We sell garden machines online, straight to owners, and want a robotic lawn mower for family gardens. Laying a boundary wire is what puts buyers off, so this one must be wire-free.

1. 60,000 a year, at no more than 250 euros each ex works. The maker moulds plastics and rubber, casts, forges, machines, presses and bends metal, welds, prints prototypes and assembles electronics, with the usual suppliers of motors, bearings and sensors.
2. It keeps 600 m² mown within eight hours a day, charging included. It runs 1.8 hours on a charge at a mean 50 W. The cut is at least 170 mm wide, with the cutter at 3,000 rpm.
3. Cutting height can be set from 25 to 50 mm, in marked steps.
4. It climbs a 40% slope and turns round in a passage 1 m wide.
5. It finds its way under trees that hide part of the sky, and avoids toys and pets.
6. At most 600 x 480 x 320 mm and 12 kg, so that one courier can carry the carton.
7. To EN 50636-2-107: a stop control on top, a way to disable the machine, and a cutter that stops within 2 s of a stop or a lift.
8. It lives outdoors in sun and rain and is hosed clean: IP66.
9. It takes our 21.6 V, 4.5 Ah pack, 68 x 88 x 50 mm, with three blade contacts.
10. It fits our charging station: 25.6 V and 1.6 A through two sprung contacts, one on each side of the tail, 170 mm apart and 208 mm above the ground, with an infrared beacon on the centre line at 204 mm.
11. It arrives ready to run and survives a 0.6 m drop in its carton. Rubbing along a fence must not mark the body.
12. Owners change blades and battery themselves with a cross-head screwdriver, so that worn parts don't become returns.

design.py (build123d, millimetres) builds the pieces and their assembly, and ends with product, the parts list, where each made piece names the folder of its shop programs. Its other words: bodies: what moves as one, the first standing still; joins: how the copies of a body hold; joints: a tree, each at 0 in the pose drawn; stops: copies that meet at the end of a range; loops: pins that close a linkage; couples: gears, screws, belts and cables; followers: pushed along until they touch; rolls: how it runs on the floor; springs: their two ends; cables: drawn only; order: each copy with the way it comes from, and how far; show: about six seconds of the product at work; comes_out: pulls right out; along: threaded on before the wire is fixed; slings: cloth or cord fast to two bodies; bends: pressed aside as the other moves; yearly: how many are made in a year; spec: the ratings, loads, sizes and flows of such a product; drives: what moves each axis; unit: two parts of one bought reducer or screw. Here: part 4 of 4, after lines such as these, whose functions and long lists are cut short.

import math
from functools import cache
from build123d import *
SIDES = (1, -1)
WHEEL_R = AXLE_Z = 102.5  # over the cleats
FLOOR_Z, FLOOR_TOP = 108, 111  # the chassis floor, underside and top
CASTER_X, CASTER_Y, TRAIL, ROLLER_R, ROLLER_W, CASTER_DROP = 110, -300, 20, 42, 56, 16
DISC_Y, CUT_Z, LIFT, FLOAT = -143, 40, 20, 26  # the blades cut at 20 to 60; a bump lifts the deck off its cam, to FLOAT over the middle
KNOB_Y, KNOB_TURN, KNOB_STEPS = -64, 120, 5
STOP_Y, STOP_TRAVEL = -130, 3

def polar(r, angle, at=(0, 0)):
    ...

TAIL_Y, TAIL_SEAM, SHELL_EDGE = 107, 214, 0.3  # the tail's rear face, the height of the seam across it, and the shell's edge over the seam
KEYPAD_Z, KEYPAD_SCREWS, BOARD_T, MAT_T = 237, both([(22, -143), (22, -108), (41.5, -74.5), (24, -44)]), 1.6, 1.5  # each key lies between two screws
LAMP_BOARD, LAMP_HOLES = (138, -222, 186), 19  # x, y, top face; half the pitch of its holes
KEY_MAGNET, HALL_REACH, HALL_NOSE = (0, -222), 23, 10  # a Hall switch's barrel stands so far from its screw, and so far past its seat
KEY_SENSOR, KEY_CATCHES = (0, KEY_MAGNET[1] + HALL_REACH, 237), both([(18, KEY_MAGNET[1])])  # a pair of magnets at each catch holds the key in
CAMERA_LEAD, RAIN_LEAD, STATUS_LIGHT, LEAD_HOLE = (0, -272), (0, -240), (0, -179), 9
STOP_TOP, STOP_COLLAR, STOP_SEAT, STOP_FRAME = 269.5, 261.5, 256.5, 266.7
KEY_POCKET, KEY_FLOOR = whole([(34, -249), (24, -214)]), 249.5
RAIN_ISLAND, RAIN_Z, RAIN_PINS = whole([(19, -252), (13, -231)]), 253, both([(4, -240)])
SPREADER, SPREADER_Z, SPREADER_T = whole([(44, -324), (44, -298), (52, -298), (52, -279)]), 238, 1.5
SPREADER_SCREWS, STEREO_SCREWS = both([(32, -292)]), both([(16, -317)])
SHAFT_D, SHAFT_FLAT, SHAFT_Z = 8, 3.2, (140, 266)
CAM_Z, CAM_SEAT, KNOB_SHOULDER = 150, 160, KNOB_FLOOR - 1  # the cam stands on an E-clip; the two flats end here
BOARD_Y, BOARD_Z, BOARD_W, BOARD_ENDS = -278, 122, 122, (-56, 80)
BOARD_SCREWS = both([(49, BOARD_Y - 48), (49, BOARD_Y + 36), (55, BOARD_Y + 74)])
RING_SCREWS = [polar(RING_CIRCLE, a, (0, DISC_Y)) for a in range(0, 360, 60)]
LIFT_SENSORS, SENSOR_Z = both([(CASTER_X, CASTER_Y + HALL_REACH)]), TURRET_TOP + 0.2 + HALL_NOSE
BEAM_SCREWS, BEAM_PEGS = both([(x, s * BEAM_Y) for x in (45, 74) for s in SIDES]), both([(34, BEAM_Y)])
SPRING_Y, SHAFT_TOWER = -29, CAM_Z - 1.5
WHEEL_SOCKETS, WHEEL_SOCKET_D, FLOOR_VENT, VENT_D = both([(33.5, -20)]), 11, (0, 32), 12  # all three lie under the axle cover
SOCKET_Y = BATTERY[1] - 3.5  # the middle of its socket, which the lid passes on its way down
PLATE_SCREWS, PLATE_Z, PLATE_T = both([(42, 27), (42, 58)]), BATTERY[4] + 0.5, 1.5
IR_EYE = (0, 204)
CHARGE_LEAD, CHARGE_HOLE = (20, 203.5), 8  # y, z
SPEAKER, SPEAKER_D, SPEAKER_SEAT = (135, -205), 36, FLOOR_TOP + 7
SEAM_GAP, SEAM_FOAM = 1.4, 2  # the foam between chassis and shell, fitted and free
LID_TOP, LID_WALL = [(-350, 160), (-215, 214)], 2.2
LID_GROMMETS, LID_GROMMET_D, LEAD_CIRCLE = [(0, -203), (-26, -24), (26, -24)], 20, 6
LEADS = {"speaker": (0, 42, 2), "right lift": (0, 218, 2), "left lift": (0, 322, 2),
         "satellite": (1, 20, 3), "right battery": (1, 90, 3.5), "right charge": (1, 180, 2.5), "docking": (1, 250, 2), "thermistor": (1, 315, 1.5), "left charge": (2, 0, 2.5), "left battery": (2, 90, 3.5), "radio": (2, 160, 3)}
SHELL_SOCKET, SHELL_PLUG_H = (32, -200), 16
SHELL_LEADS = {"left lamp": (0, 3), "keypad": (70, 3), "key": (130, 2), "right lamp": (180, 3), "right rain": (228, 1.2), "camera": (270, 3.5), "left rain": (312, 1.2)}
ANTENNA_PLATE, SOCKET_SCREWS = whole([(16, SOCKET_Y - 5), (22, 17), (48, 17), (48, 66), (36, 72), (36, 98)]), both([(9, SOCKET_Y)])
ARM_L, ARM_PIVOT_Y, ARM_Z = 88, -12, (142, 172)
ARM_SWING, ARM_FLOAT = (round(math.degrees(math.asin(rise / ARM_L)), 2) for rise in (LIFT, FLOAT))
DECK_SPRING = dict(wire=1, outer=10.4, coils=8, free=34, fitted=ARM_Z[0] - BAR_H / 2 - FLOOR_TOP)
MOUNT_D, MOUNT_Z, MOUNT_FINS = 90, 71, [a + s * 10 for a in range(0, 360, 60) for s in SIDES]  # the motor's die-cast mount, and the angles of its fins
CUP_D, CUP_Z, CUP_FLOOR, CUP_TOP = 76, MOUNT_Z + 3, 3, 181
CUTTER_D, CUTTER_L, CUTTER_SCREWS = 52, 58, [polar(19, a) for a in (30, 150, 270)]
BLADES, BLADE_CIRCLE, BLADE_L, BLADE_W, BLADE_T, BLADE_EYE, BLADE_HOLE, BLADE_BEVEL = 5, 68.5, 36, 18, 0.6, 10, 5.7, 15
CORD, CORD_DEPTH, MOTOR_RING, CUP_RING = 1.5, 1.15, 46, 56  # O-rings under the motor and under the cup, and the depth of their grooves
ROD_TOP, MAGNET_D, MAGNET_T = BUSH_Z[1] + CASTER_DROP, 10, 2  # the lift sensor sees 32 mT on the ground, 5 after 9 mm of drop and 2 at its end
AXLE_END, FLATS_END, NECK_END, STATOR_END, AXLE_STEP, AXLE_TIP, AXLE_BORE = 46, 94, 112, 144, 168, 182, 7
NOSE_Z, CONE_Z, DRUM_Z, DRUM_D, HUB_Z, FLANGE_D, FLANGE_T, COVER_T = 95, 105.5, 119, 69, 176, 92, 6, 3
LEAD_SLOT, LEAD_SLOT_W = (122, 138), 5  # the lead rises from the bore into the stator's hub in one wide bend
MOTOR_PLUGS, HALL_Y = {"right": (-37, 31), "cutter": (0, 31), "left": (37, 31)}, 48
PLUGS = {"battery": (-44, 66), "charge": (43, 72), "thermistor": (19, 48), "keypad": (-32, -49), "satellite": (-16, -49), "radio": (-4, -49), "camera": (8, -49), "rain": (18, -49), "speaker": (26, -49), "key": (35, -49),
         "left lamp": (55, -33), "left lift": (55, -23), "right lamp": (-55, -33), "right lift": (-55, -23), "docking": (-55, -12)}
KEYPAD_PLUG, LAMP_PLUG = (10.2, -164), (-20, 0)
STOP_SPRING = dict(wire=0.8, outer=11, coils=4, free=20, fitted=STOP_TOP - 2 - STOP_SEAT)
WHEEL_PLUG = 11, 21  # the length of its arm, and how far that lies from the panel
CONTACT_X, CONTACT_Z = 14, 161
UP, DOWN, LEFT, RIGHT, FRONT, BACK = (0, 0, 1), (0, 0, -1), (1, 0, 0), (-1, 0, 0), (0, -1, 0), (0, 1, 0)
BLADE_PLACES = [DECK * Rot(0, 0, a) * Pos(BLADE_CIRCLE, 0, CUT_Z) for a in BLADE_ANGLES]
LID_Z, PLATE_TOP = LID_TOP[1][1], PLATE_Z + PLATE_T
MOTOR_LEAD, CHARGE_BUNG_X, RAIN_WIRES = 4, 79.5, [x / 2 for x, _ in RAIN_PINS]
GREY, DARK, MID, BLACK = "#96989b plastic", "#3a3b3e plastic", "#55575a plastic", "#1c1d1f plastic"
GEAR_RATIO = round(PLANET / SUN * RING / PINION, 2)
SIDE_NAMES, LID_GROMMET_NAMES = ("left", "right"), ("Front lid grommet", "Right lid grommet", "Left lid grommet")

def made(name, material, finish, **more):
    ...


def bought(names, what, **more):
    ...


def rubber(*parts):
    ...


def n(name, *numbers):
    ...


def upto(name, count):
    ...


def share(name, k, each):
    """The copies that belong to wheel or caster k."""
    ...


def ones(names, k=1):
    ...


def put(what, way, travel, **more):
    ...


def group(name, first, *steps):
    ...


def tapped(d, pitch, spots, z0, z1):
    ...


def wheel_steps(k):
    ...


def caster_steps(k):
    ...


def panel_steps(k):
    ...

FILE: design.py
def wheel_joins(k):
    """The rotor's bearings are set on the axle with retaining compound."""
    pairs = [("Hub seal", "Hub shell"), ("Neck bearing outer ring", "Hub shell"), ("Ring gear", "Hub shell"), ("Cover bearing outer ring", "Hub cover"),
             ("Wheel stator", "Wheel axle"), ("Planet carrier", "Wheel axle"), ("Sun gear", "Wheel rotor"), ("Axle bung", "Wheel axle"), ("Stem collar", "Caster rod"), ("Roller collar", "Caster rod")]
    return [*([f"{a}-{k}", f"{b}-{k}", "press"] for a, b in pairs), *([ring, f"Wheel axle-{k}", "glue"] for ring in share("Rotor bearing inner ring", k, 2)), *([ring, f"Wheel rotor-{k}", "press"] for ring in share("Rotor bearing outer ring", k, 2)),
            *([bush, f"Caster plate-{k}", "press"] for bush in share("Caster bush", k, 2)), [f"Tyre-{k}", f"Wheel rim-{k}", "overmould"], [*share("Roller half", k, 2), "weld"],
            *([*pair, "overmould"] for pair in zip(share("Roller tread", k, 2), share("Roller half", k, 2))), [f"Axle clip-{k}", f"Wheel axle-{k}", "snap"],
            [f"Wheel axle-{k}", "Axle beam-1", "clamp"], [f"Wheel socket-{k}", "Chassis-1", "snap"], [f"Wheel plug-{k}", f"Wheel socket-{k}", "press"]]


def side_bodies(k, side):
    return {f"{side} wheel": [*ones("Hub shell, Hub seal, Neck bearing outer ring, Ring gear, Cover bearing outer ring, Hub cover, Hub O-ring, Wheel rim, Tyre, Wheel cap, Trim ring", k), *share("Hub cover screw", k, 3), *share("Wheel screw", k, 3), *share("Trim screw", k, 3)],
            f"{side} rotor": [*ones("Wheel rotor, Sun gear", k), *share("Rotor bearing outer ring", k, 2)],
            f"{side} caster": ones("Caster rod, Stem collar, Stem washer, Lift magnet, Stem screw, Roller collar, Roller washer, Roller screw", k), f"{side} roller": share("Roller half", k, 2) + share("Roller tread", k, 2)}


def hinge(name, on, at, axis, **more):
    return {"name": name, "type": "hinge", "on": on, "moves": name, "at": list(at), "axis": list(axis), **more}


def side_joints(s, side):
    return [hinge(f"{side} wheel", "frame", (s * HUB_Z, 0, AXLE_Z), LEFT), hinge(f"{side} rotor", "frame", (s * (STATOR_END + 5), 0, AXLE_Z), LEFT),
            {"name": f"{side} caster", "type": "turn-slide", "on": "frame", "moves": f"{side} caster", "at": [s * CASTER_X, CASTER_Y, 120], "axis": list(UP), "range": {"slide": [-CASTER_DROP, 0], "turn": [-180, 180]}, "lifted": True, "holds_by": "load"},  # it swivels without end
            hinge(f"{side} roller", f"{side} caster", (s * CASTER_X, CASTER_Y + TRAIL, ROLLER_R), LEFT)]


def cable(d, *corners, finish="black rubber"):
    """A lead along corners on the frame, or (body, corner), bent round each of them."""
    spots = [(p[0], Vector(p[1])) if isinstance(p[0], str) else ("frame", Vector(p)) for p in corners]
    runs = [b - a for (_, a), (_, b) in zip(spots, spots[1:])]
    needs = [0, *(3.6 * d * math.tan(math.radians(u.get_angle(v)) / 2) for u, v in zip(runs, runs[1:])), 0]
    room = [min(1, 0.94 * run.length / max(a + b, 0.1)) for run, a, b in zip(runs, needs, needs[1:])]
    through = [(*spots[0], runs[0])]
    for k in range(1, len(runs)):
        (body, p), reach = spots[k], needs[k] * min(room[k - 1], room[k])
        through += [(body, p - runs[k - 1].normalized() * reach, runs[k - 1]), (body, p + runs[k].normalized() * reach, runs[k])]
    through.append((*spots[-1], runs[-1]))
    return {"d": d, "finish": finish, "through": [[body, [round(v, 2) for v in p], [round(v, 3) for v in way.normalized()]] for body, p, way in through]}


def to_socket(at, height=5, over=148):
    """Down into a socket of the main board."""
    return [(at[0], BOARD_Y + at[1], z) for z in (over, BOARD_Z + BOARD_T + height)]


def lead(name, before, after, over=230, under=194, **more):
    """A cable that passes the inner lid by its own hole."""
    k, angle, d = LEADS[name]
    return cable(d, *before, *((*polar(LEAD_CIRCLE, angle, LID_GROMMETS[k]), z) for z in (over, under)), *after, **more)


def shell_lead(name, before, socket, level):
    """From a part of the shell into the side of the shell's plug, and on from the lid's socket to the main board."""
    angle, d = SHELL_LEADS[name]
    outside = [(*polar(r, angle, SHELL_SOCKET), LID_Z + level) for r in (24, LID_GROMMET_D / 2 + 0.5)]
    return [cable(d, *before, *outside), cable(d, *((*polar(LEAD_CIRCLE, angle, SHELL_SOCKET), z) for z in (LID_Z - LID_WALL - 4, 186)), *to_socket(PLUGS[socket]))]


def lane(side, z):
    """Forward beside the lift arms and the motor cup."""
    return [(side * 43, -58, z), (side * 53, DISC_Y, z), (side * 48, -180, z - 4)]


def wheel_leads(s, side):
    """From the stator through the axle to its plug, and on from the floor's socket to the main board."""
    (x, y), (arm, drop), rise = WHEEL_SOCKETS[0], WHEEL_PLUG, LEAD_SLOT[1] - 5
    return [cable(MOTOR_LEAD, (s * rise, 0, AXLE_Z + 13.5), (s * rise, 0, AXLE_Z - 0.8), (s * 100, 0, AXLE_Z), (s * AXLE_END, 0, AXLE_Z), (s * 5, 0, AXLE_Z), (s * 5, y, FLOOR_Z - drop), (s * (x - arm), y, FLOOR_Z - drop)),
            cable(MOTOR_LEAD, (s * x, y, FLOOR_TOP + 4), (s * x, y, 132), (s * 43, -58, 136), (s * 52, DISC_Y, 140), (s * 32, -196, 158), *to_socket(MOTOR_PLUGS[side], 9, 158))]


def side_cables(s, side):
    wire, colour, (bx, by) = s * RAIN_WIRES[0], "red rubber" if s < 0 else "black rubber", PLUGS["battery"]
    across = [(s * 84, -222, 224), (6, -228, 226), (-4, -214, 224)] if s < 0 else [(76, -206, 222)]
    return [*wheel_leads(s, side),
            lead(f"{side} battery", [(s * (CONTACT_X + 0.4), SOCKET_Y, CONTACT_Z), (s * 31, 12, CONTACT_Z), (s * 28, 10, 234)], [*lane(s, 189), *to_socket((bx, by + s * 2.5), 12, 170)], 234, 190, finish=colour),
            lead(f"{side} charge", [(s * 88.8, *CHARGE_LEAD), (s * 62, *CHARGE_LEAD), (s * 48, 14, 226)], [*lane(s, 196), *to_socket((PLUGS["charge"][0] + s * 2, PLUGS["charge"][1]), 9, 176)], 226, finish=colour),
            *shell_lead(f"{side} lamp", [(s * (LAMP_BOARD[0] + LAMP_PLUG[0] - 2), LAMP_BOARD[1], LAMP_BOARD[2] + 2), (s * 92, LAMP_BOARD[1], LAMP_BOARD[2] + 2), *across], f"{side} lamp", 8),
            lead(f"{side} lift", [(s * (CASTER_X - 4), CASTER_Y, SENSOR_Z + 1.2), (s * 88, CASTER_Y, SENSOR_Z + 1.2), (s * 80, -250, 176), (s * 74, -220, 221)], to_socket(PLUGS[f"{side} lift"]), 221),
            *shell_lead(f"{side} rain", [(s * RAIN_PINS[0][0], RAIN_LEAD[1], RAIN_Z - 6), (wire, RAIN_LEAD[1], 239), (wire, RAIN_LEAD[1], 214), (s * 12, -304, 186), (s * 24, -304, 186), (30 + s * 16, -232, 221)], "rain", 7)]


product = {
    "name": "Wire-free robotic lawn mower",
    "yearly": 60000,
    "pieces": {
        **made("Chassis", "PP-GF30", DARK), **made("Top shell", "ASA", GREY), **made("Top panel", "PC", "#46484c plastic"), **made("Inner lid", "PP-GF30", BLACK), **made("Lid seal", "silicone", "orange rubber"),
        **{k: v for side in SIDE_NAMES for piece in (made(f"Lamp bezel {side}", "PC", "#2e2f31 plastic"), made(f"Lamp lens {side}", "PC", "#2f7a32 plastic"), made(f"Side skirt {side}", "PP", "#2c2d2f plastic"),
                                                     made(f"Side strip {side}", "TPE", "#e6dc14 plastic"), made(f"Side panel {side}", "ASA", "#2c2d2f plastic")) for k, v in piece.items()},
        **made("Keymat", "silicone", "dark grey rubber"), **made("Spine", "ASA", MID), **made("Status lens", "PC", "#303236 plastic"), **made("Stop button", "ASA", "#d81e28 plastic"), **made("Safety key", "ASA", BLACK),
        **made("Stop spring", "stainless steel 304", "stainless steel"), **made("Deck spring", "stainless steel 304", "stainless steel"),
        **made("Camera housing", "aluminium A380", "#47484b paint"), **made("Camera cap", "ASA", "#6c6e71 plastic"), **made("Heat spreader", "aluminium 5052-H32", "black anodised aluminium"),
        **made("Height knob", "ASA", "#47484b plastic"), **made("Knob cap", "ASA", GREY), **made("Height cam", "acetal (POM)", "white plastic"),
        **made("Knob shaft", "stainless steel 303", "stainless steel", threads=tapped(4, 0.7, [(0, 0)], SHAFT_Z[1], SHAFT_Z[1] - 9)),
        **made("Nose band", "ASA", "#4d4e51 plastic"), **made("Front comb", "PP", "#2c2d2f plastic"), **made("Rear comb", "PP", "#2c2d2f plastic"), **made("Axle cover", "PP-GF30", DARK),
        **made("Charging strip", "brass C260", "nickel", set=True), **made("Tail frame", "ASA", MID), **made("Tail window", "PC", "#141416 plastic"), **made("Battery door", "ASA", DARK), **made("Door gasket", "foam", "black foam"),
        **made("Antenna plate", "aluminium 5052-H32", "aluminium"), **made("Lift bracket", "galvanised steel DX51D", "zinc steel"), **made("Lift arm", "PA6-GF30", BLACK), **made("Motor cup", "PP-GF30", BLACK),
        **made("Motor mount", "aluminium A380", "black paint"), **made("Axle beam", "aluminium A380", "aluminium"), **made("Bellows ring", "PP-GF30", BLACK),
        **made("Deck shield", "PP-GF30", "#2c2d2f plastic"), **made("Bellows", "rubber EPDM", "black rubber"), **made("Cutting disc", "PA6-GF30", DARK), **made("Disc hub", "aluminium 6061-T6", "aluminium"),
        **made("Blade", "stainless steel 420", "stainless steel"), **made("Caster plate", "PA6-GF30", DARK), **made("Caster rod", "stainless steel 304", "stainless steel"), **made("Roller half", "PA6", "#26272a plastic"), **made("Roller tread", "TPE", "#26272a plastic"),
        **made("Wheel axle", "stainless steel 303", "stainless steel"), **made("Hub shell", "aluminium A380", "black paint"), **made("Hub cover", "aluminium A380", "aluminium"),
        **made("Wheel rim", "PP-GF30", "#2c2d2f plastic"), **made("Tyre", "TPE", "#45464a plastic"), **made("Wheel cap", "ASA", "#4d4e51 plastic"), **made("Trim ring", "ASA", "#9d9fa2 plastic"),
        **made("Main board", "FR4", "green"), **made("Keypad board", "FR4", "green"), **made("Lamp board", "FR4", "green"),
        **bought("Shell screw, Foot screw, Spine screw, Lid screw, Comb screw, Skirt screw, Panel screw, Axle screw, Rear comb screw, Shield screw, Caster screw, Beam screw, Mount screw", "TAPPING 3.5x13", finish="stainless steel"),
        **bought("Lamp screw, Keypad screw, Key sensor screw, Camera screw, Spreader screw, Cap screw, Board screw, Lift sensor screw, Door screw, Antenna plate screw, Bracket screw, Trim screw, Speaker screw, Ring screw", "TAPPING 2.9x9.5", finish="stainless steel"),
        **bought("Disc screw, Hub cover screw", "ISO4762 M4x8 thread lock", finish="stainless steel"), **bought("Wheel screw", "ISO4762 M4x12 thread lock", finish="stainless steel"),
        **bought("Knob screw, Motor screw, Stem screw, Roller screw", "ISO7380 M4x10 locking nylon patch", finish="stainless steel"), **bought("Stereo screw, Socket screw", "ISO7045 M3x6"), **bought("Hub set screw", "ISO4026 M4x5 thread lock", finish="stainless steel"),
        **bought("Blade screw", "mower blade shoulder screw M4, thread lock", material="stainless steel 304", finish="stainless steel", threads=[{"male": True, "d": 4, "pitch": 0.7, "from": [0, 0, -1], "to": [0, 0, -7]}]),
        **bought("Blade insert", "INSERT M4x6"), **bought("Lift clip", "DIN6799 4"), **bought("Cam clip", "DIN6799 6"), **bought("Key magnet", "MAGNET 6x3"), **bought("Catch magnet", "MAGNET 4x2"),
        **bought("Follower pin", "half-length grooved pin ISO 8745 5 x 16", material="stainless steel 303", finish="stainless steel"), **bought("Light pipe", "round light pipe 8.9 x 18", material="acrylic", finish="clear"),
        **bought("Knob O-ring", "ORING 30x3", material="rubber EPDM"), **bought("Motor O-ring", f"ORING {MOTOR_RING}x{CORD}", material="rubber NBR"), **bought("Cup O-ring", f"ORING {CUP_RING}x{CORD}", material="rubber NBR"),
        **bought("Hub O-ring", f"ORING 63x{CORD}", material="rubber NBR"), **bought("Seam foam", f"self-adhesive closed-cell EPDM foam tape 2 x {SEAM_FOAM}", material="foam", finish="black foam"),
        **bought("Axle clip", "circlip DIN 471 15 x 1", material="spring steel", finish="blackened steel", flexible=True), **bought("Lift pin", "clevis pin 5 d9 x 61 with groove", material="stainless steel 304", finish="stainless steel"),
        **bought("Stem washer, Roller washer", "large washer ISO 7093 M4", material="stainless steel 304", finish="stainless steel"),
        **bought("Stem collar, Roller collar", "press-on shaft collar 5/16 inch x 12 x 3.5", material="stainless steel 304", finish="stainless steel"),
        **bought("Caster bush", "flanged plain bearing 8 x 10 x 7", material="acetal (POM)", finish="grey plastic"), **bought("Lift magnet", f"ring magnet NdFeB {MAGNET_D} x 4.3 x {MAGNET_T}", finish="nickel", grams=1),
        **bought("Neck bearing inner ring, Neck bearing outer ring", "BEARING 6902 2RS", finish="steel"), **bought("Cover bearing inner ring, Cover bearing outer ring", "BEARING 608 2RS", finish="steel"), **bought("Rotor bearing inner ring, Rotor bearing outer ring", "BEARING 6800 2RS", finish="steel"),
        **bought("Hub seal", "shaft lip seal 18 x 26 x 4", material="rubber NBR", finish="black rubber"), **bought("Knob seal", "shaft lip seal 8 x 14 x 4", material="rubber NBR", finish="black rubber"),
        **rubber(*((name, f"slit sealing grommet 20 mm for {sum(k == number for k, *_ in LEADS.values())} leads") for number, name in enumerate(LID_GROMMET_NAMES)),
                 ("Axle bung", "cable seal 7 x 6 for a 4 mm lead"), ("Charge bung", "cable seal 8 x 5 for a 2.5 mm lead"), ("Rain bung", "cable seal 9 x 6 for two 1.2 mm leads"),
                 ("Camera bung", "cable seal 9 x 16 for a 3.5 mm lead"), ("Sensor sleeve", "sealing sleeve 7 x 9 x 4")),
        **bought("Breather vent", "push-in breather vent 12 mm, for a 2.2 mm wall", material="PA6", finish="black plastic"), **bought("Floor vent", "push-in breather vent 12 mm, for a 3 mm wall", material="PA6", finish="black plastic"),
        **bought("Wheel socket", "snap-in panel socket IP67, 3 poles 5 A and 5 signal poles, with leads", material="PA6", finish="black plastic", grams=4),
        **bought("Wheel plug", "keyed angle plug IP67, 3 poles 5 A and 5 signal poles, crimp contacts", material="PA6", finish="black plastic", grams=5),
        **bought("Shell socket", "snap-in panel socket IP67, 24 poles 2 A, with leads", material="PA6", finish="black plastic", grams=6), **bought("Shell plug", "keyed plug IP67, 24 poles 2 A, crimp contacts", material="PA6", finish="black plastic", grams=8),
        **bought("Wheel stator", "frameless brushless outrunner motor 52 x 15, 21.6 V 30 W, with Hall encoder", finish="copper", grams=235),
        **bought("Wheel rotor", "frameless brushless outrunner motor 52 x 15, 21.6 V 30 W, with Hall encoder", finish="steel", grams=165),
        **{k: v for name, grams in (("Sun gear", 5), ("Planet carrier", 150), ("Ring gear", 95)) for k, v in bought(name, f"planetary reducer {GEAR_RATIO}:1, 64 mm, stepped planets", finish="steel", grams=grams).items()},
        **bought("Cutter motor", "brushless motor 52 mm, 21.6 V 88 W 3000 rpm, with Hall encoder, thermistor, two 608 bearings and shaft seal", finish="aluminium", grams=440, threads=tapped(4, 0.7, CUTTER_SCREWS, CUP_Z, CUP_Z + 9)),
        **bought("Cutter rotor", "brushless motor 52 mm, 21.6 V 88 W 3000 rpm, with Hall encoder, thermistor, two 608 bearings and shaft seal", finish="steel", grams=190),
        **bought("Battery pack", "lithium-ion battery pack 21.6 V 4.5 Ah, six 21700 cells in a hard case, with protection board and thermistor", finish="#2a5fa8 plastic", grams=650),
        **bought("Battery contact", "battery blade socket, 3 poles 20 A", finish="nickel", material="brass C260"),
        **bought("Battery socket", "battery blade socket, 3 poles 20 A", finish="black plastic", material="PA6-GF30 V0", grams=8, threads=tapped(3, 0.5, SOCKET_SCREWS, PLATE_Z, PLATE_Z - 6)),
        **bought("Stereo camera", "stereo camera module with fill lamp, 60 mm base, 5 V 1 W", finish="black plastic", grams=30, threads=tapped(3, 0.5, STEREO_SCREWS, SPREADER_Z, SPREADER_Z - 6)),
        **bought("Vision processor", "vision processor board 5 TOPS, 5 V 3 W", material="FR4", finish="green", grams=15), **bought("Camera window", "smoked cover glass 86 x 28 x 1.2", material="glass", finish="smoked glass"),
        **bought("Satellite antenna", "RTK satellite receiver with patch antenna, 5 V", finish="#d8cdb0 plastic", grams=110), **bought("Radio module", "4G, Wi-Fi and Bluetooth radio module with antennas, 5 V", finish="steel", grams=20),
        **bought("Key sensor, Lift sensor", "Hall switch in a flanged case, 3.3 V, open drain, on over 20 mT, off under 5 mT", finish="black plastic", grams=3), **bought("Docking receiver", "infrared docking receiver, 3.3 V", finish="black plastic", grams=3),
        **bought("Speaker", "waterproof speaker 36 mm with rim gasket, 8 ohm 2 W", finish="black plastic", grams=18), **bought("Rain pin", "contact pin 2 x 6 with domed head", material="stainless steel 316", finish="stainless steel"),
    },
    "bodies": {
        "frame": ["Chassis-1"], **side_bodies(1, "left"), **side_bodies(2, "right"),
        "knob": ones("Height knob, Knob cap, Knob screw, Knob shaft, Height cam, Cam clip"), "lower arm": ["Lift arm-1"], "upper arm": ["Lift arm-2", "Follower pin-1"],
        "deck": [*ones("Motor cup, Motor mount, Cutter motor, Motor O-ring, Cup O-ring, Deck shield, Bellows"), *upto("Motor screw", 3), *upto("Mount screw", 3), *upto("Shield screw", 3), *n("Lift pin", 3, 4), *n("Lift clip", 3, 4)],
        "disc": [*ones("Cutter rotor, Disc hub, Hub set screw, Cutting disc"), *upto("Disc screw", 3), *upto("Blade insert", BLADES), *upto("Blade screw", BLADES)],
        **{f"blade {k}": [f"Blade-{k}"] for k in range(1, BLADES + 1)}, "stop": ["Stop button-1"], "key": [*ones("Safety key, Key magnet"), *n("Catch magnet", 1, 2)],
    },
    "joins": [
        *wheel_joins(1), *wheel_joins(2),
        *([f"{name}-1", "Top shell-1", "glue"] for name in ("Top panel", "Lamp bezel left", "Lamp bezel right", "Lamp lens left", "Lamp lens right", "Seam foam", "Light pipe")),
        *([f"{a}-1", f"{b}-1", "glue"] for a, b in (("Status lens", "Spine"), ("Camera window", "Camera housing"), ("Vision processor", "Heat spreader"), ("Satellite antenna", "Antenna plate"), ("Radio module", "Antenna plate"),
                                                    ("Door gasket", "Battery door"), ("Tail frame", "Top shell"), ("Tail window", "Top shell"), ("Key magnet", "Safety key"))),
        ["Camera cap-1", "Camera housing-1", "glue"],  # a bead of sealant that stays soft and lets go when the cap is prised
        *([f"{a}-1", f"{b}-1", "press"] for a, b in (("Knob seal", "Inner lid"), ("Rain bung", "Top shell"), ("Camera bung", "Top shell"), ("Sensor sleeve", "Top shell"))), *([bung, "Chassis-1", "press"] for bung in upto("Charge bung", 2)),
        ["Knob cap-1", "Height knob-1", "snap"], ["Breather vent-1", "Inner lid-1", "snap"], ["Docking receiver-1", "Chassis-1", "snap"], ["Follower pin-1", "Lift arm-2", "press"],
        *([copy, "Spine-1", "glue"] for copy in upto("Rain pin", 2) + n("Catch magnet", 3, 4)), *([magnet, "Safety key-1", "glue"] for magnet in n("Catch magnet", 1, 2)),
        *([insert, "Cutting disc-1", "press"] for insert in upto("Blade insert", BLADES)),  # knurled inserts, melted into the plastic
        *([f"Charging strip-{k}", f"Side panel {side}-1", "stake"] for k, side in enumerate(SIDE_NAMES, 1)),  # their legs are folded over, not upset
        ["Nose band-1", "Chassis-1", "snap"], *([f"Side strip {side}-1", "Chassis-1", "snap"] for side in SIDE_NAMES),
        *([f"{name}-1", "Inner lid-1", "snap"] for name in (*LID_GROMMET_NAMES, "Shell socket")), ["Shell plug-1", "Shell socket-1", "press"], ["Floor vent-1", "Chassis-1", "snap"],
        *([lift_pin, "Motor cup-1", "press"] for lift_pin in n("Lift pin", 3, 4)),
    ],
    "joints": [
        *side_joints(1, "left"), *side_joints(-1, "right"),
        hinge("knob", "frame", (0, KNOB_Y, CAM_Z), DOWN, range=[-KNOB_TURN, KNOB_TURN], holds_by=["Knob O-ring-1", "Height knob-1"]),
        hinge("upper arm", "frame", (0, ARM_PIVOT_Y, ARM_Z[1]), RIGHT, range=[-ARM_SWING, ARM_FLOAT]),
        hinge("lower arm", "frame", (0, ARM_PIVOT_Y, ARM_Z[0]), RIGHT),
        hinge("deck", "upper arm", (0, ARM_PIVOT_Y - ARM_L, ARM_Z[1]), RIGHT), hinge("disc", "deck", (0, DISC_Y, MOUNT_Z), UP),
        *(hinge(f"blade {k}", "disc", tuple(place.position), UP, holds_by="load") for k, place in enumerate(BLADE_PLACES, 1)),
        {"name": "stop", "type": "slide", "on": "frame", "moves": "stop", "at": [0, STOP_Y, STOP_COLLAR], "axis": list(DOWN), "range": [0, STOP_TRAVEL]},
        {"name": "key", "type": "slide", "on": "frame", "moves": "key", "at": [*KEY_MAGNET, KEY_FLOOR], "axis": list(UP), "range": [0, 20], "comes_out": True},
    ],
    "stops": [*({"joint": "knob", "at": s * KNOB_TURN, "between": ["Height knob-1", "Top shell-1"]} for s in SIDES),
              {"joint": "upper arm", "at": ARM_FLOAT, "between": ["Motor cup-1", "Inner lid-1"]},
              {"joint": "key", "at": 0, "between": ["Safety key-1", "Spine-1"]}, {"joint": "stop", "at": 0, "between": ["Stop button-1", "Spine-1"]}, {"joint": "stop", "at": STOP_TRAVEL, "between": ["Stop button-1", "Top panel-1"]},
              *(stop for k, side in enumerate(SIDE_NAMES, 1) for stop in ({"joint": f"{side} caster.slide", "at": 0, "between": [f"Stem collar-{k}", f"Caster bush-{2 * k - 1}"]},
                                                                          {"joint": f"{side} caster.slide", "at": -CASTER_DROP, "between": [f"Stem washer-{k}", f"Caster bush-{2 * k}"]}))],
    "loops": [{"between": ["lower arm", "deck"], "at": [0, ARM_PIVOT_Y - ARM_L, ARM_Z[0]], "axis": list(LEFT)}],
    "couples": [{"follows": f"{side} rotor", "drive": f"{side} wheel", "ratio": -GEAR_RATIO, "between": ones("Sun gear, Ring gear", k), "unit": True} for k, side in enumerate(SIDE_NAMES, 1)],  # the rotor drives the wheel, through planets on a carrier that stands still
    "followers": [{"joint": "upper arm", "between": ["Follower pin-1", "Height cam-1"], "toward": -1}],
    "bends": [["Keymat-1", "Stop button-1"]],
    "slings": [["Bellows-1", "frame", "deck"]],  # a rubber fold, clamped to the chassis and to the motor's mount, that rolls as the deck moves
    "springs": [{"copy": "Stop spring-1", "from": ["frame", [0, STOP_Y, STOP_SEAT]], "to": ["stop", [0, STOP_Y, STOP_SEAT + STOP_SPRING["fitted"]]]},
                {"copy": "Deck spring-1", "from": ["frame", [0, SPRING_Y, FLOOR_TOP]], "to": ["lower arm", [0, SPRING_Y, FLOOR_TOP + DECK_SPRING["fitted"]]]}],
    "rolls": {"along": list(FRONT), "wheels": [["left wheel", "Tyre-1"], ["right wheel", "Tyre-2"], ["left roller", *share("Roller tread", 1, 2)], ["right roller", *share("Roller tread", 2, 2)]]},
    "drives": [*({"joint": f"{side} wheel", "by": ones("Wheel stator, Wheel rotor", k), "rated": 2.5, "peak": 5, "speed": 270, "brake": False} for k, side in enumerate(SIDE_NAMES, 1)),
               {"joint": "disc", "by": ones("Cutter motor, Cutter rotor"), "rated": 0.28, "peak": 0.6, "speed": 18000, "brake": False}],
    # Rails. Pack, 21.6 V, 8.3 A rated and 17 A at peak, through a 30 A plug, a 20 A blade fuse and the main switch: nine half bridges, three to each motor
    #   (wheels 1.4 A, 2.8 A at peak; cutter 5.1 A, 10.9 A for a moment). The power key or the dock closes the main switch; it opens 3 s after the controller lets go or the safety key is pulled.
    #   Dock, 25.6 V, 1.6 A: the two charging strips, a 3 A fuse, the charge switch, a shunt and a diode, into the pack. The controller reads the dock's volts and current and the pack's thermistor.
    #   5 V, 1.5 A, from the step-down converter: camera and vision processor, satellite receiver, radio, both lamp boards, speaker amplifier.
    #   3.3 V, 0.2 A, from the linear regulator: controller, inertial sensor, keypad, the motors' Hall encoders, key and lift sensors, docking receiver, rain pins.
    # Each motor's lead carries its three phases and its Hall lines, the cutter's its thermistor too. The bridges stay awake; gates switch them all low, so that the motors brake on their shorted windings,
    #   when the stop button's closed contact opens (a flip-flop holds this until the start key is pressed), the safety key is pulled or the controller resets; and the cutter's when both casters hang for 0.2 s.
    "cables": [
        *side_cables(1, "left"), *side_cables(-1, "right"),
        *(cable(2, (x, BOARD_Y + y, 143), *to_socket((x, HALL_Y), over=143)) for x, y in MOTOR_PLUGS.values()),  # the Hall lines branch off each motor's lead, and are drawn from there
        cable(3, (38, -317, 230), (49, -317, 230), (49, -302, 242), (22, -302, 242)),
        cable(5, ("deck", (0, DISC_Y - 14, CUP_Z + CUTTER_L)), ("deck", (0, DISC_Y - 14, 160)), ("deck", (0, DISC_Y - 50, 162)), (0, -222, 182), *to_socket(MOTOR_PLUGS["cutter"], 9, 166)),
        # the leads of the shell hang in loops, so that their plug is reached with the shell held clear of the knob's shaft
        *shell_lead("camera", [(-22, -299, 242), (-43, -299, 242), (-43, CAMERA_LEAD[1], 248), (*CAMERA_LEAD, 248.5), (*CAMERA_LEAD, 199), (-50, -300, 190), (-54, -244, 216), (28, -246, 222)], "camera", 10),
        *shell_lead("keypad", [(KEYPAD_PLUG[0] + 2, KEYPAD_PLUG[1], KEYPAD_Z + 3.6), (40, KEYPAD_PLUG[1], KEYPAD_Z + 3.6), (81, -140, 226), (82, -140, 165), (82, -168, 165), (78, -166, 224)], "keypad", 10),
        *shell_lead("key", [(-4, KEY_MAGNET[1], KEY_SENSOR[2] - 1.2), (-24, KEY_MAGNET[1], KEY_SENSOR[2] - 2), (-78, -194, 230), (-82, -190, 170), (-82, -168, 170), (-76, -170, 225)], "key", 10),
        lead("thermistor", [(0, SOCKET_Y, CONTACT_Z - 3), (0, SOCKET_Y, 148), (-38, 12, 148), (-38, 6, 226)], [*lane(-1, 184), *to_socket(PLUGS["thermistor"], over=166)], 226, 186),
        lead("speaker", [(*SPEAKER, FLOOR_TOP + 12), (*SPEAKER, 145), (78, -184, 220), (16, -180, 226)], to_socket(PLUGS["speaker"]), 226),
        lead("satellite", [(-24, 45, PLATE_TOP + 8), (-24, 44, 230)], [*lane(-1, 201), *to_socket(PLUGS["satellite"])]),
        lead("radio", [(12, 28, PLATE_TOP + 7), (12, 28, 230)], [*lane(1, 201), *to_socket(PLUGS["radio"])]),
        lead("docking", [(IR_EYE[0], TAIL_Y - 10.4, IR_EYE[1]), (IR_EYE[0], 70, IR_EYE[1]), (-14, 10, 226)], [*lane(-1, 205), *to_socket(PLUGS["docking"])], 226),
    ],
    "order": [
        {"put": ["Chassis-1"]}, put([*upto("Wheel socket", 2), "Floor vent-1"], DOWN, 15), put("Speaker-1", UP, 100), put(upto("Speaker screw", 2), UP, 100), put("Nose band-1", FRONT, 120), *panel_steps(1), *panel_steps(2),
        *caster_steps(1), *caster_steps(2), put(upto("Lift sensor", 2), UP, 40), put(upto("Lift sensor screw", 2), UP, 40),
        group("motor", "Motor mount-1", put(ones("Motor O-ring, Cup O-ring"), UP, 10), put(ones("Cutter motor, Cutter rotor"), UP, 40), put(upto("Motor screw", 3), DOWN, 30), put("Disc hub-1", DOWN, 25), put("Hub set screw-1", LEFT, 35)),
        group("cutter", "Motor cup-1", put("@motor", DOWN, 65), put(upto("Mount screw", 3), DOWN, 30)),
        group("linkage", "Lift bracket-1", put("Lift arm-1", UP, 60), put("Lift pin-1", LEFT, 70), put("Lift clip-1", UP, 15), put("Lift arm-2", UP, 30), put("Lift pin-2", LEFT, 70), put("Lift clip-2", UP, 15),
              put("@cutter", FRONT, 30), put(n("Lift pin", 3, 4), LEFT, 70), put(n("Lift clip", 3, 4), UP, 15)),
        put("Deck spring-1", UP, 40), put("@linkage", UP, 190), put(upto("Bracket screw", 4), UP, 80),
        group("cam", "Height cam-1", put("Knob shaft-1", UP, 60), put("Cam clip-1", RIGHT, 25)), put("@cam", UP, 80), put("Follower pin-1", LEFT, 18),
        put("Main board-1", UP, 60), put(upto("Board screw", len(BOARD_SCREWS)), UP, 40),
        group("antenna", "Antenna plate-1", put(["Battery socket-1", *upto("Battery contact", 3)], DOWN, 10), put(upto("Socket screw", 2), UP, 15), put(ones("Satellite antenna, Radio module"), UP, 10)), put("@antenna", UP, 60), put(upto("Antenna plate screw", 4), UP, 60), put("Docking receiver-1", FRONT, 15),
        # every lead of the chassis is now plugged into the main board, the lid's socket too; the lid is closed, and then the grommets
        group("lid", "Inner lid-1", put("Lid seal-1", DOWN, 15), put(ones("Shell socket, Breather vent, Knob seal"), UP, 15)), put("@lid", UP, 150), put(upto("Lid screw", 12), UP, 100), put([f"{name}-1" for name in LID_GROMMET_NAMES], UP, 15),
        group("spine", "Spine-1", put([*upto("Rain pin", 2), *n("Catch magnet", 3, 4), "Status lens-1"], UP, 15), put("Stop button-1", DOWN, 30)),
        group("stereo", "Heat spreader-1", put("Stereo camera-1", DOWN, 10), put(upto("Stereo screw", 2), UP, 15), put("Vision processor-1", UP, 10)),
        group("top", "Top shell-1", put("Knob O-ring-1", UP, 15), put(ones("Top panel, Lamp bezel left, Lamp bezel right"), UP, 30), put(ones("Lamp lens left, Lamp lens right, Light pipe"), UP, 20), put("Stop spring-1", UP, 20), put("@spine", UP, 40),
              put(upto("Foot screw", 2), UP, 40), put(upto("Spine screw", 2), DOWN, 40), put("Camera housing-1", UP, 40), put(upto("Camera screw", 2), UP, 45), put("Camera bung-1", UP, 35), put("Camera window-1", FRONT, 10), put("@stereo", UP, 45),
              put(upto("Spreader screw", 2), UP, 30), put("Camera cap-1", UP, 20), put(upto("Cap screw", 2), UP, 20),
              put(ones("Rain bung, Sensor sleeve, Seam foam"), DOWN, 20), put(["Keymat-1", "Key sensor-1", *upto("Lamp board", 2)], DOWN, 60), put("Keypad board-1", DOWN, 60), put([*upto("Keypad screw", len(KEYPAD_SCREWS)), *upto("Lamp screw", 4), "Key sensor screw-1"], DOWN, 60)),
        put("Shell plug-1", UP, 15), put("@top", UP, 160), put(upto("Shell screw", 8), DOWN, 140), put("Tail frame-1", BACK, 10), put("Tail window-1", BACK, 10),
        put("Height knob-1", UP, 30), put("Knob screw-1", UP, 25), put("Knob cap-1", UP, 10),
        *wheel_steps(1), *wheel_steps(2), put(["@wheel 1", "@wheel 2"], DOWN, 130), put("Axle beam-1", DOWN, 30), put(upto("Beam screw", len(BEAM_SCREWS)), DOWN, 30), put(upto("Wheel plug", 2), DOWN, 15),
        put("Axle cover-1", DOWN, 50), put(upto("Axle screw", 6), DOWN, 50), put("Rear comb-1", DOWN, 40), put(upto("Rear comb screw", 4), DOWN, 50),
        put("Bellows-1", DOWN, 70), put("Bellows ring-1", DOWN, 70), put(upto("Ring screw", len(RING_SCREWS)), DOWN, 40), put("Deck shield-1", DOWN, 80), put(upto("Shield screw", 3), DOWN, 30),
        put(ones("Front comb, Side skirt left, Side skirt right"), DOWN, 70), put([*upto("Comb screw", 4), *upto("Skirt screw", 6)], DOWN, 80),
        group("disc", "Cutting disc-1", put(upto("Blade insert", BLADES), DOWN, 15), put(upto("Blade", BLADES), DOWN, 10), put(upto("Blade screw", BLADES), DOWN, 15)), put("@disc", DOWN, 30), put(upto("Disc screw", 3), DOWN, 25),
        put("Battery pack-1", BACK, 110), group("door", "Battery door-1", put("Door gasket-1", FRONT, 15)), put("@door", BACK, 20), put(upto("Door screw", 4), BACK, 20),
        group("key", "Safety key-1", put(["Key magnet-1", *n("Catch magnet", 1, 2)], DOWN, 10)), put("@key", UP, 20),
    ],
    "show": [{"move": {"knob": KNOB_TURN}, "seconds": 1.2}, {"move": {"knob": 0}, "seconds": 1.2}, {"light": True, "seconds": 0.3}, {"move": {"roll": 500, "disc": 2160}, "seconds": 2.4, "steady": True},
             {"move": {"left caster.turn": 60, "right caster.turn": 60, "disc": 2880}, "seconds": 0.7}, {"move": {"stop": STOP_TRAVEL}, "seconds": 0.3}, {"move": {"key": 20}, "seconds": 0.4}],
    "spec": {"size": [414, 525, 281], "grams": 10400, "volts": 21.6, "watts": 50, "ip": 66, "run_hours": 1.8, "rpm": 3000, "use": "outdoor, wet"},
}
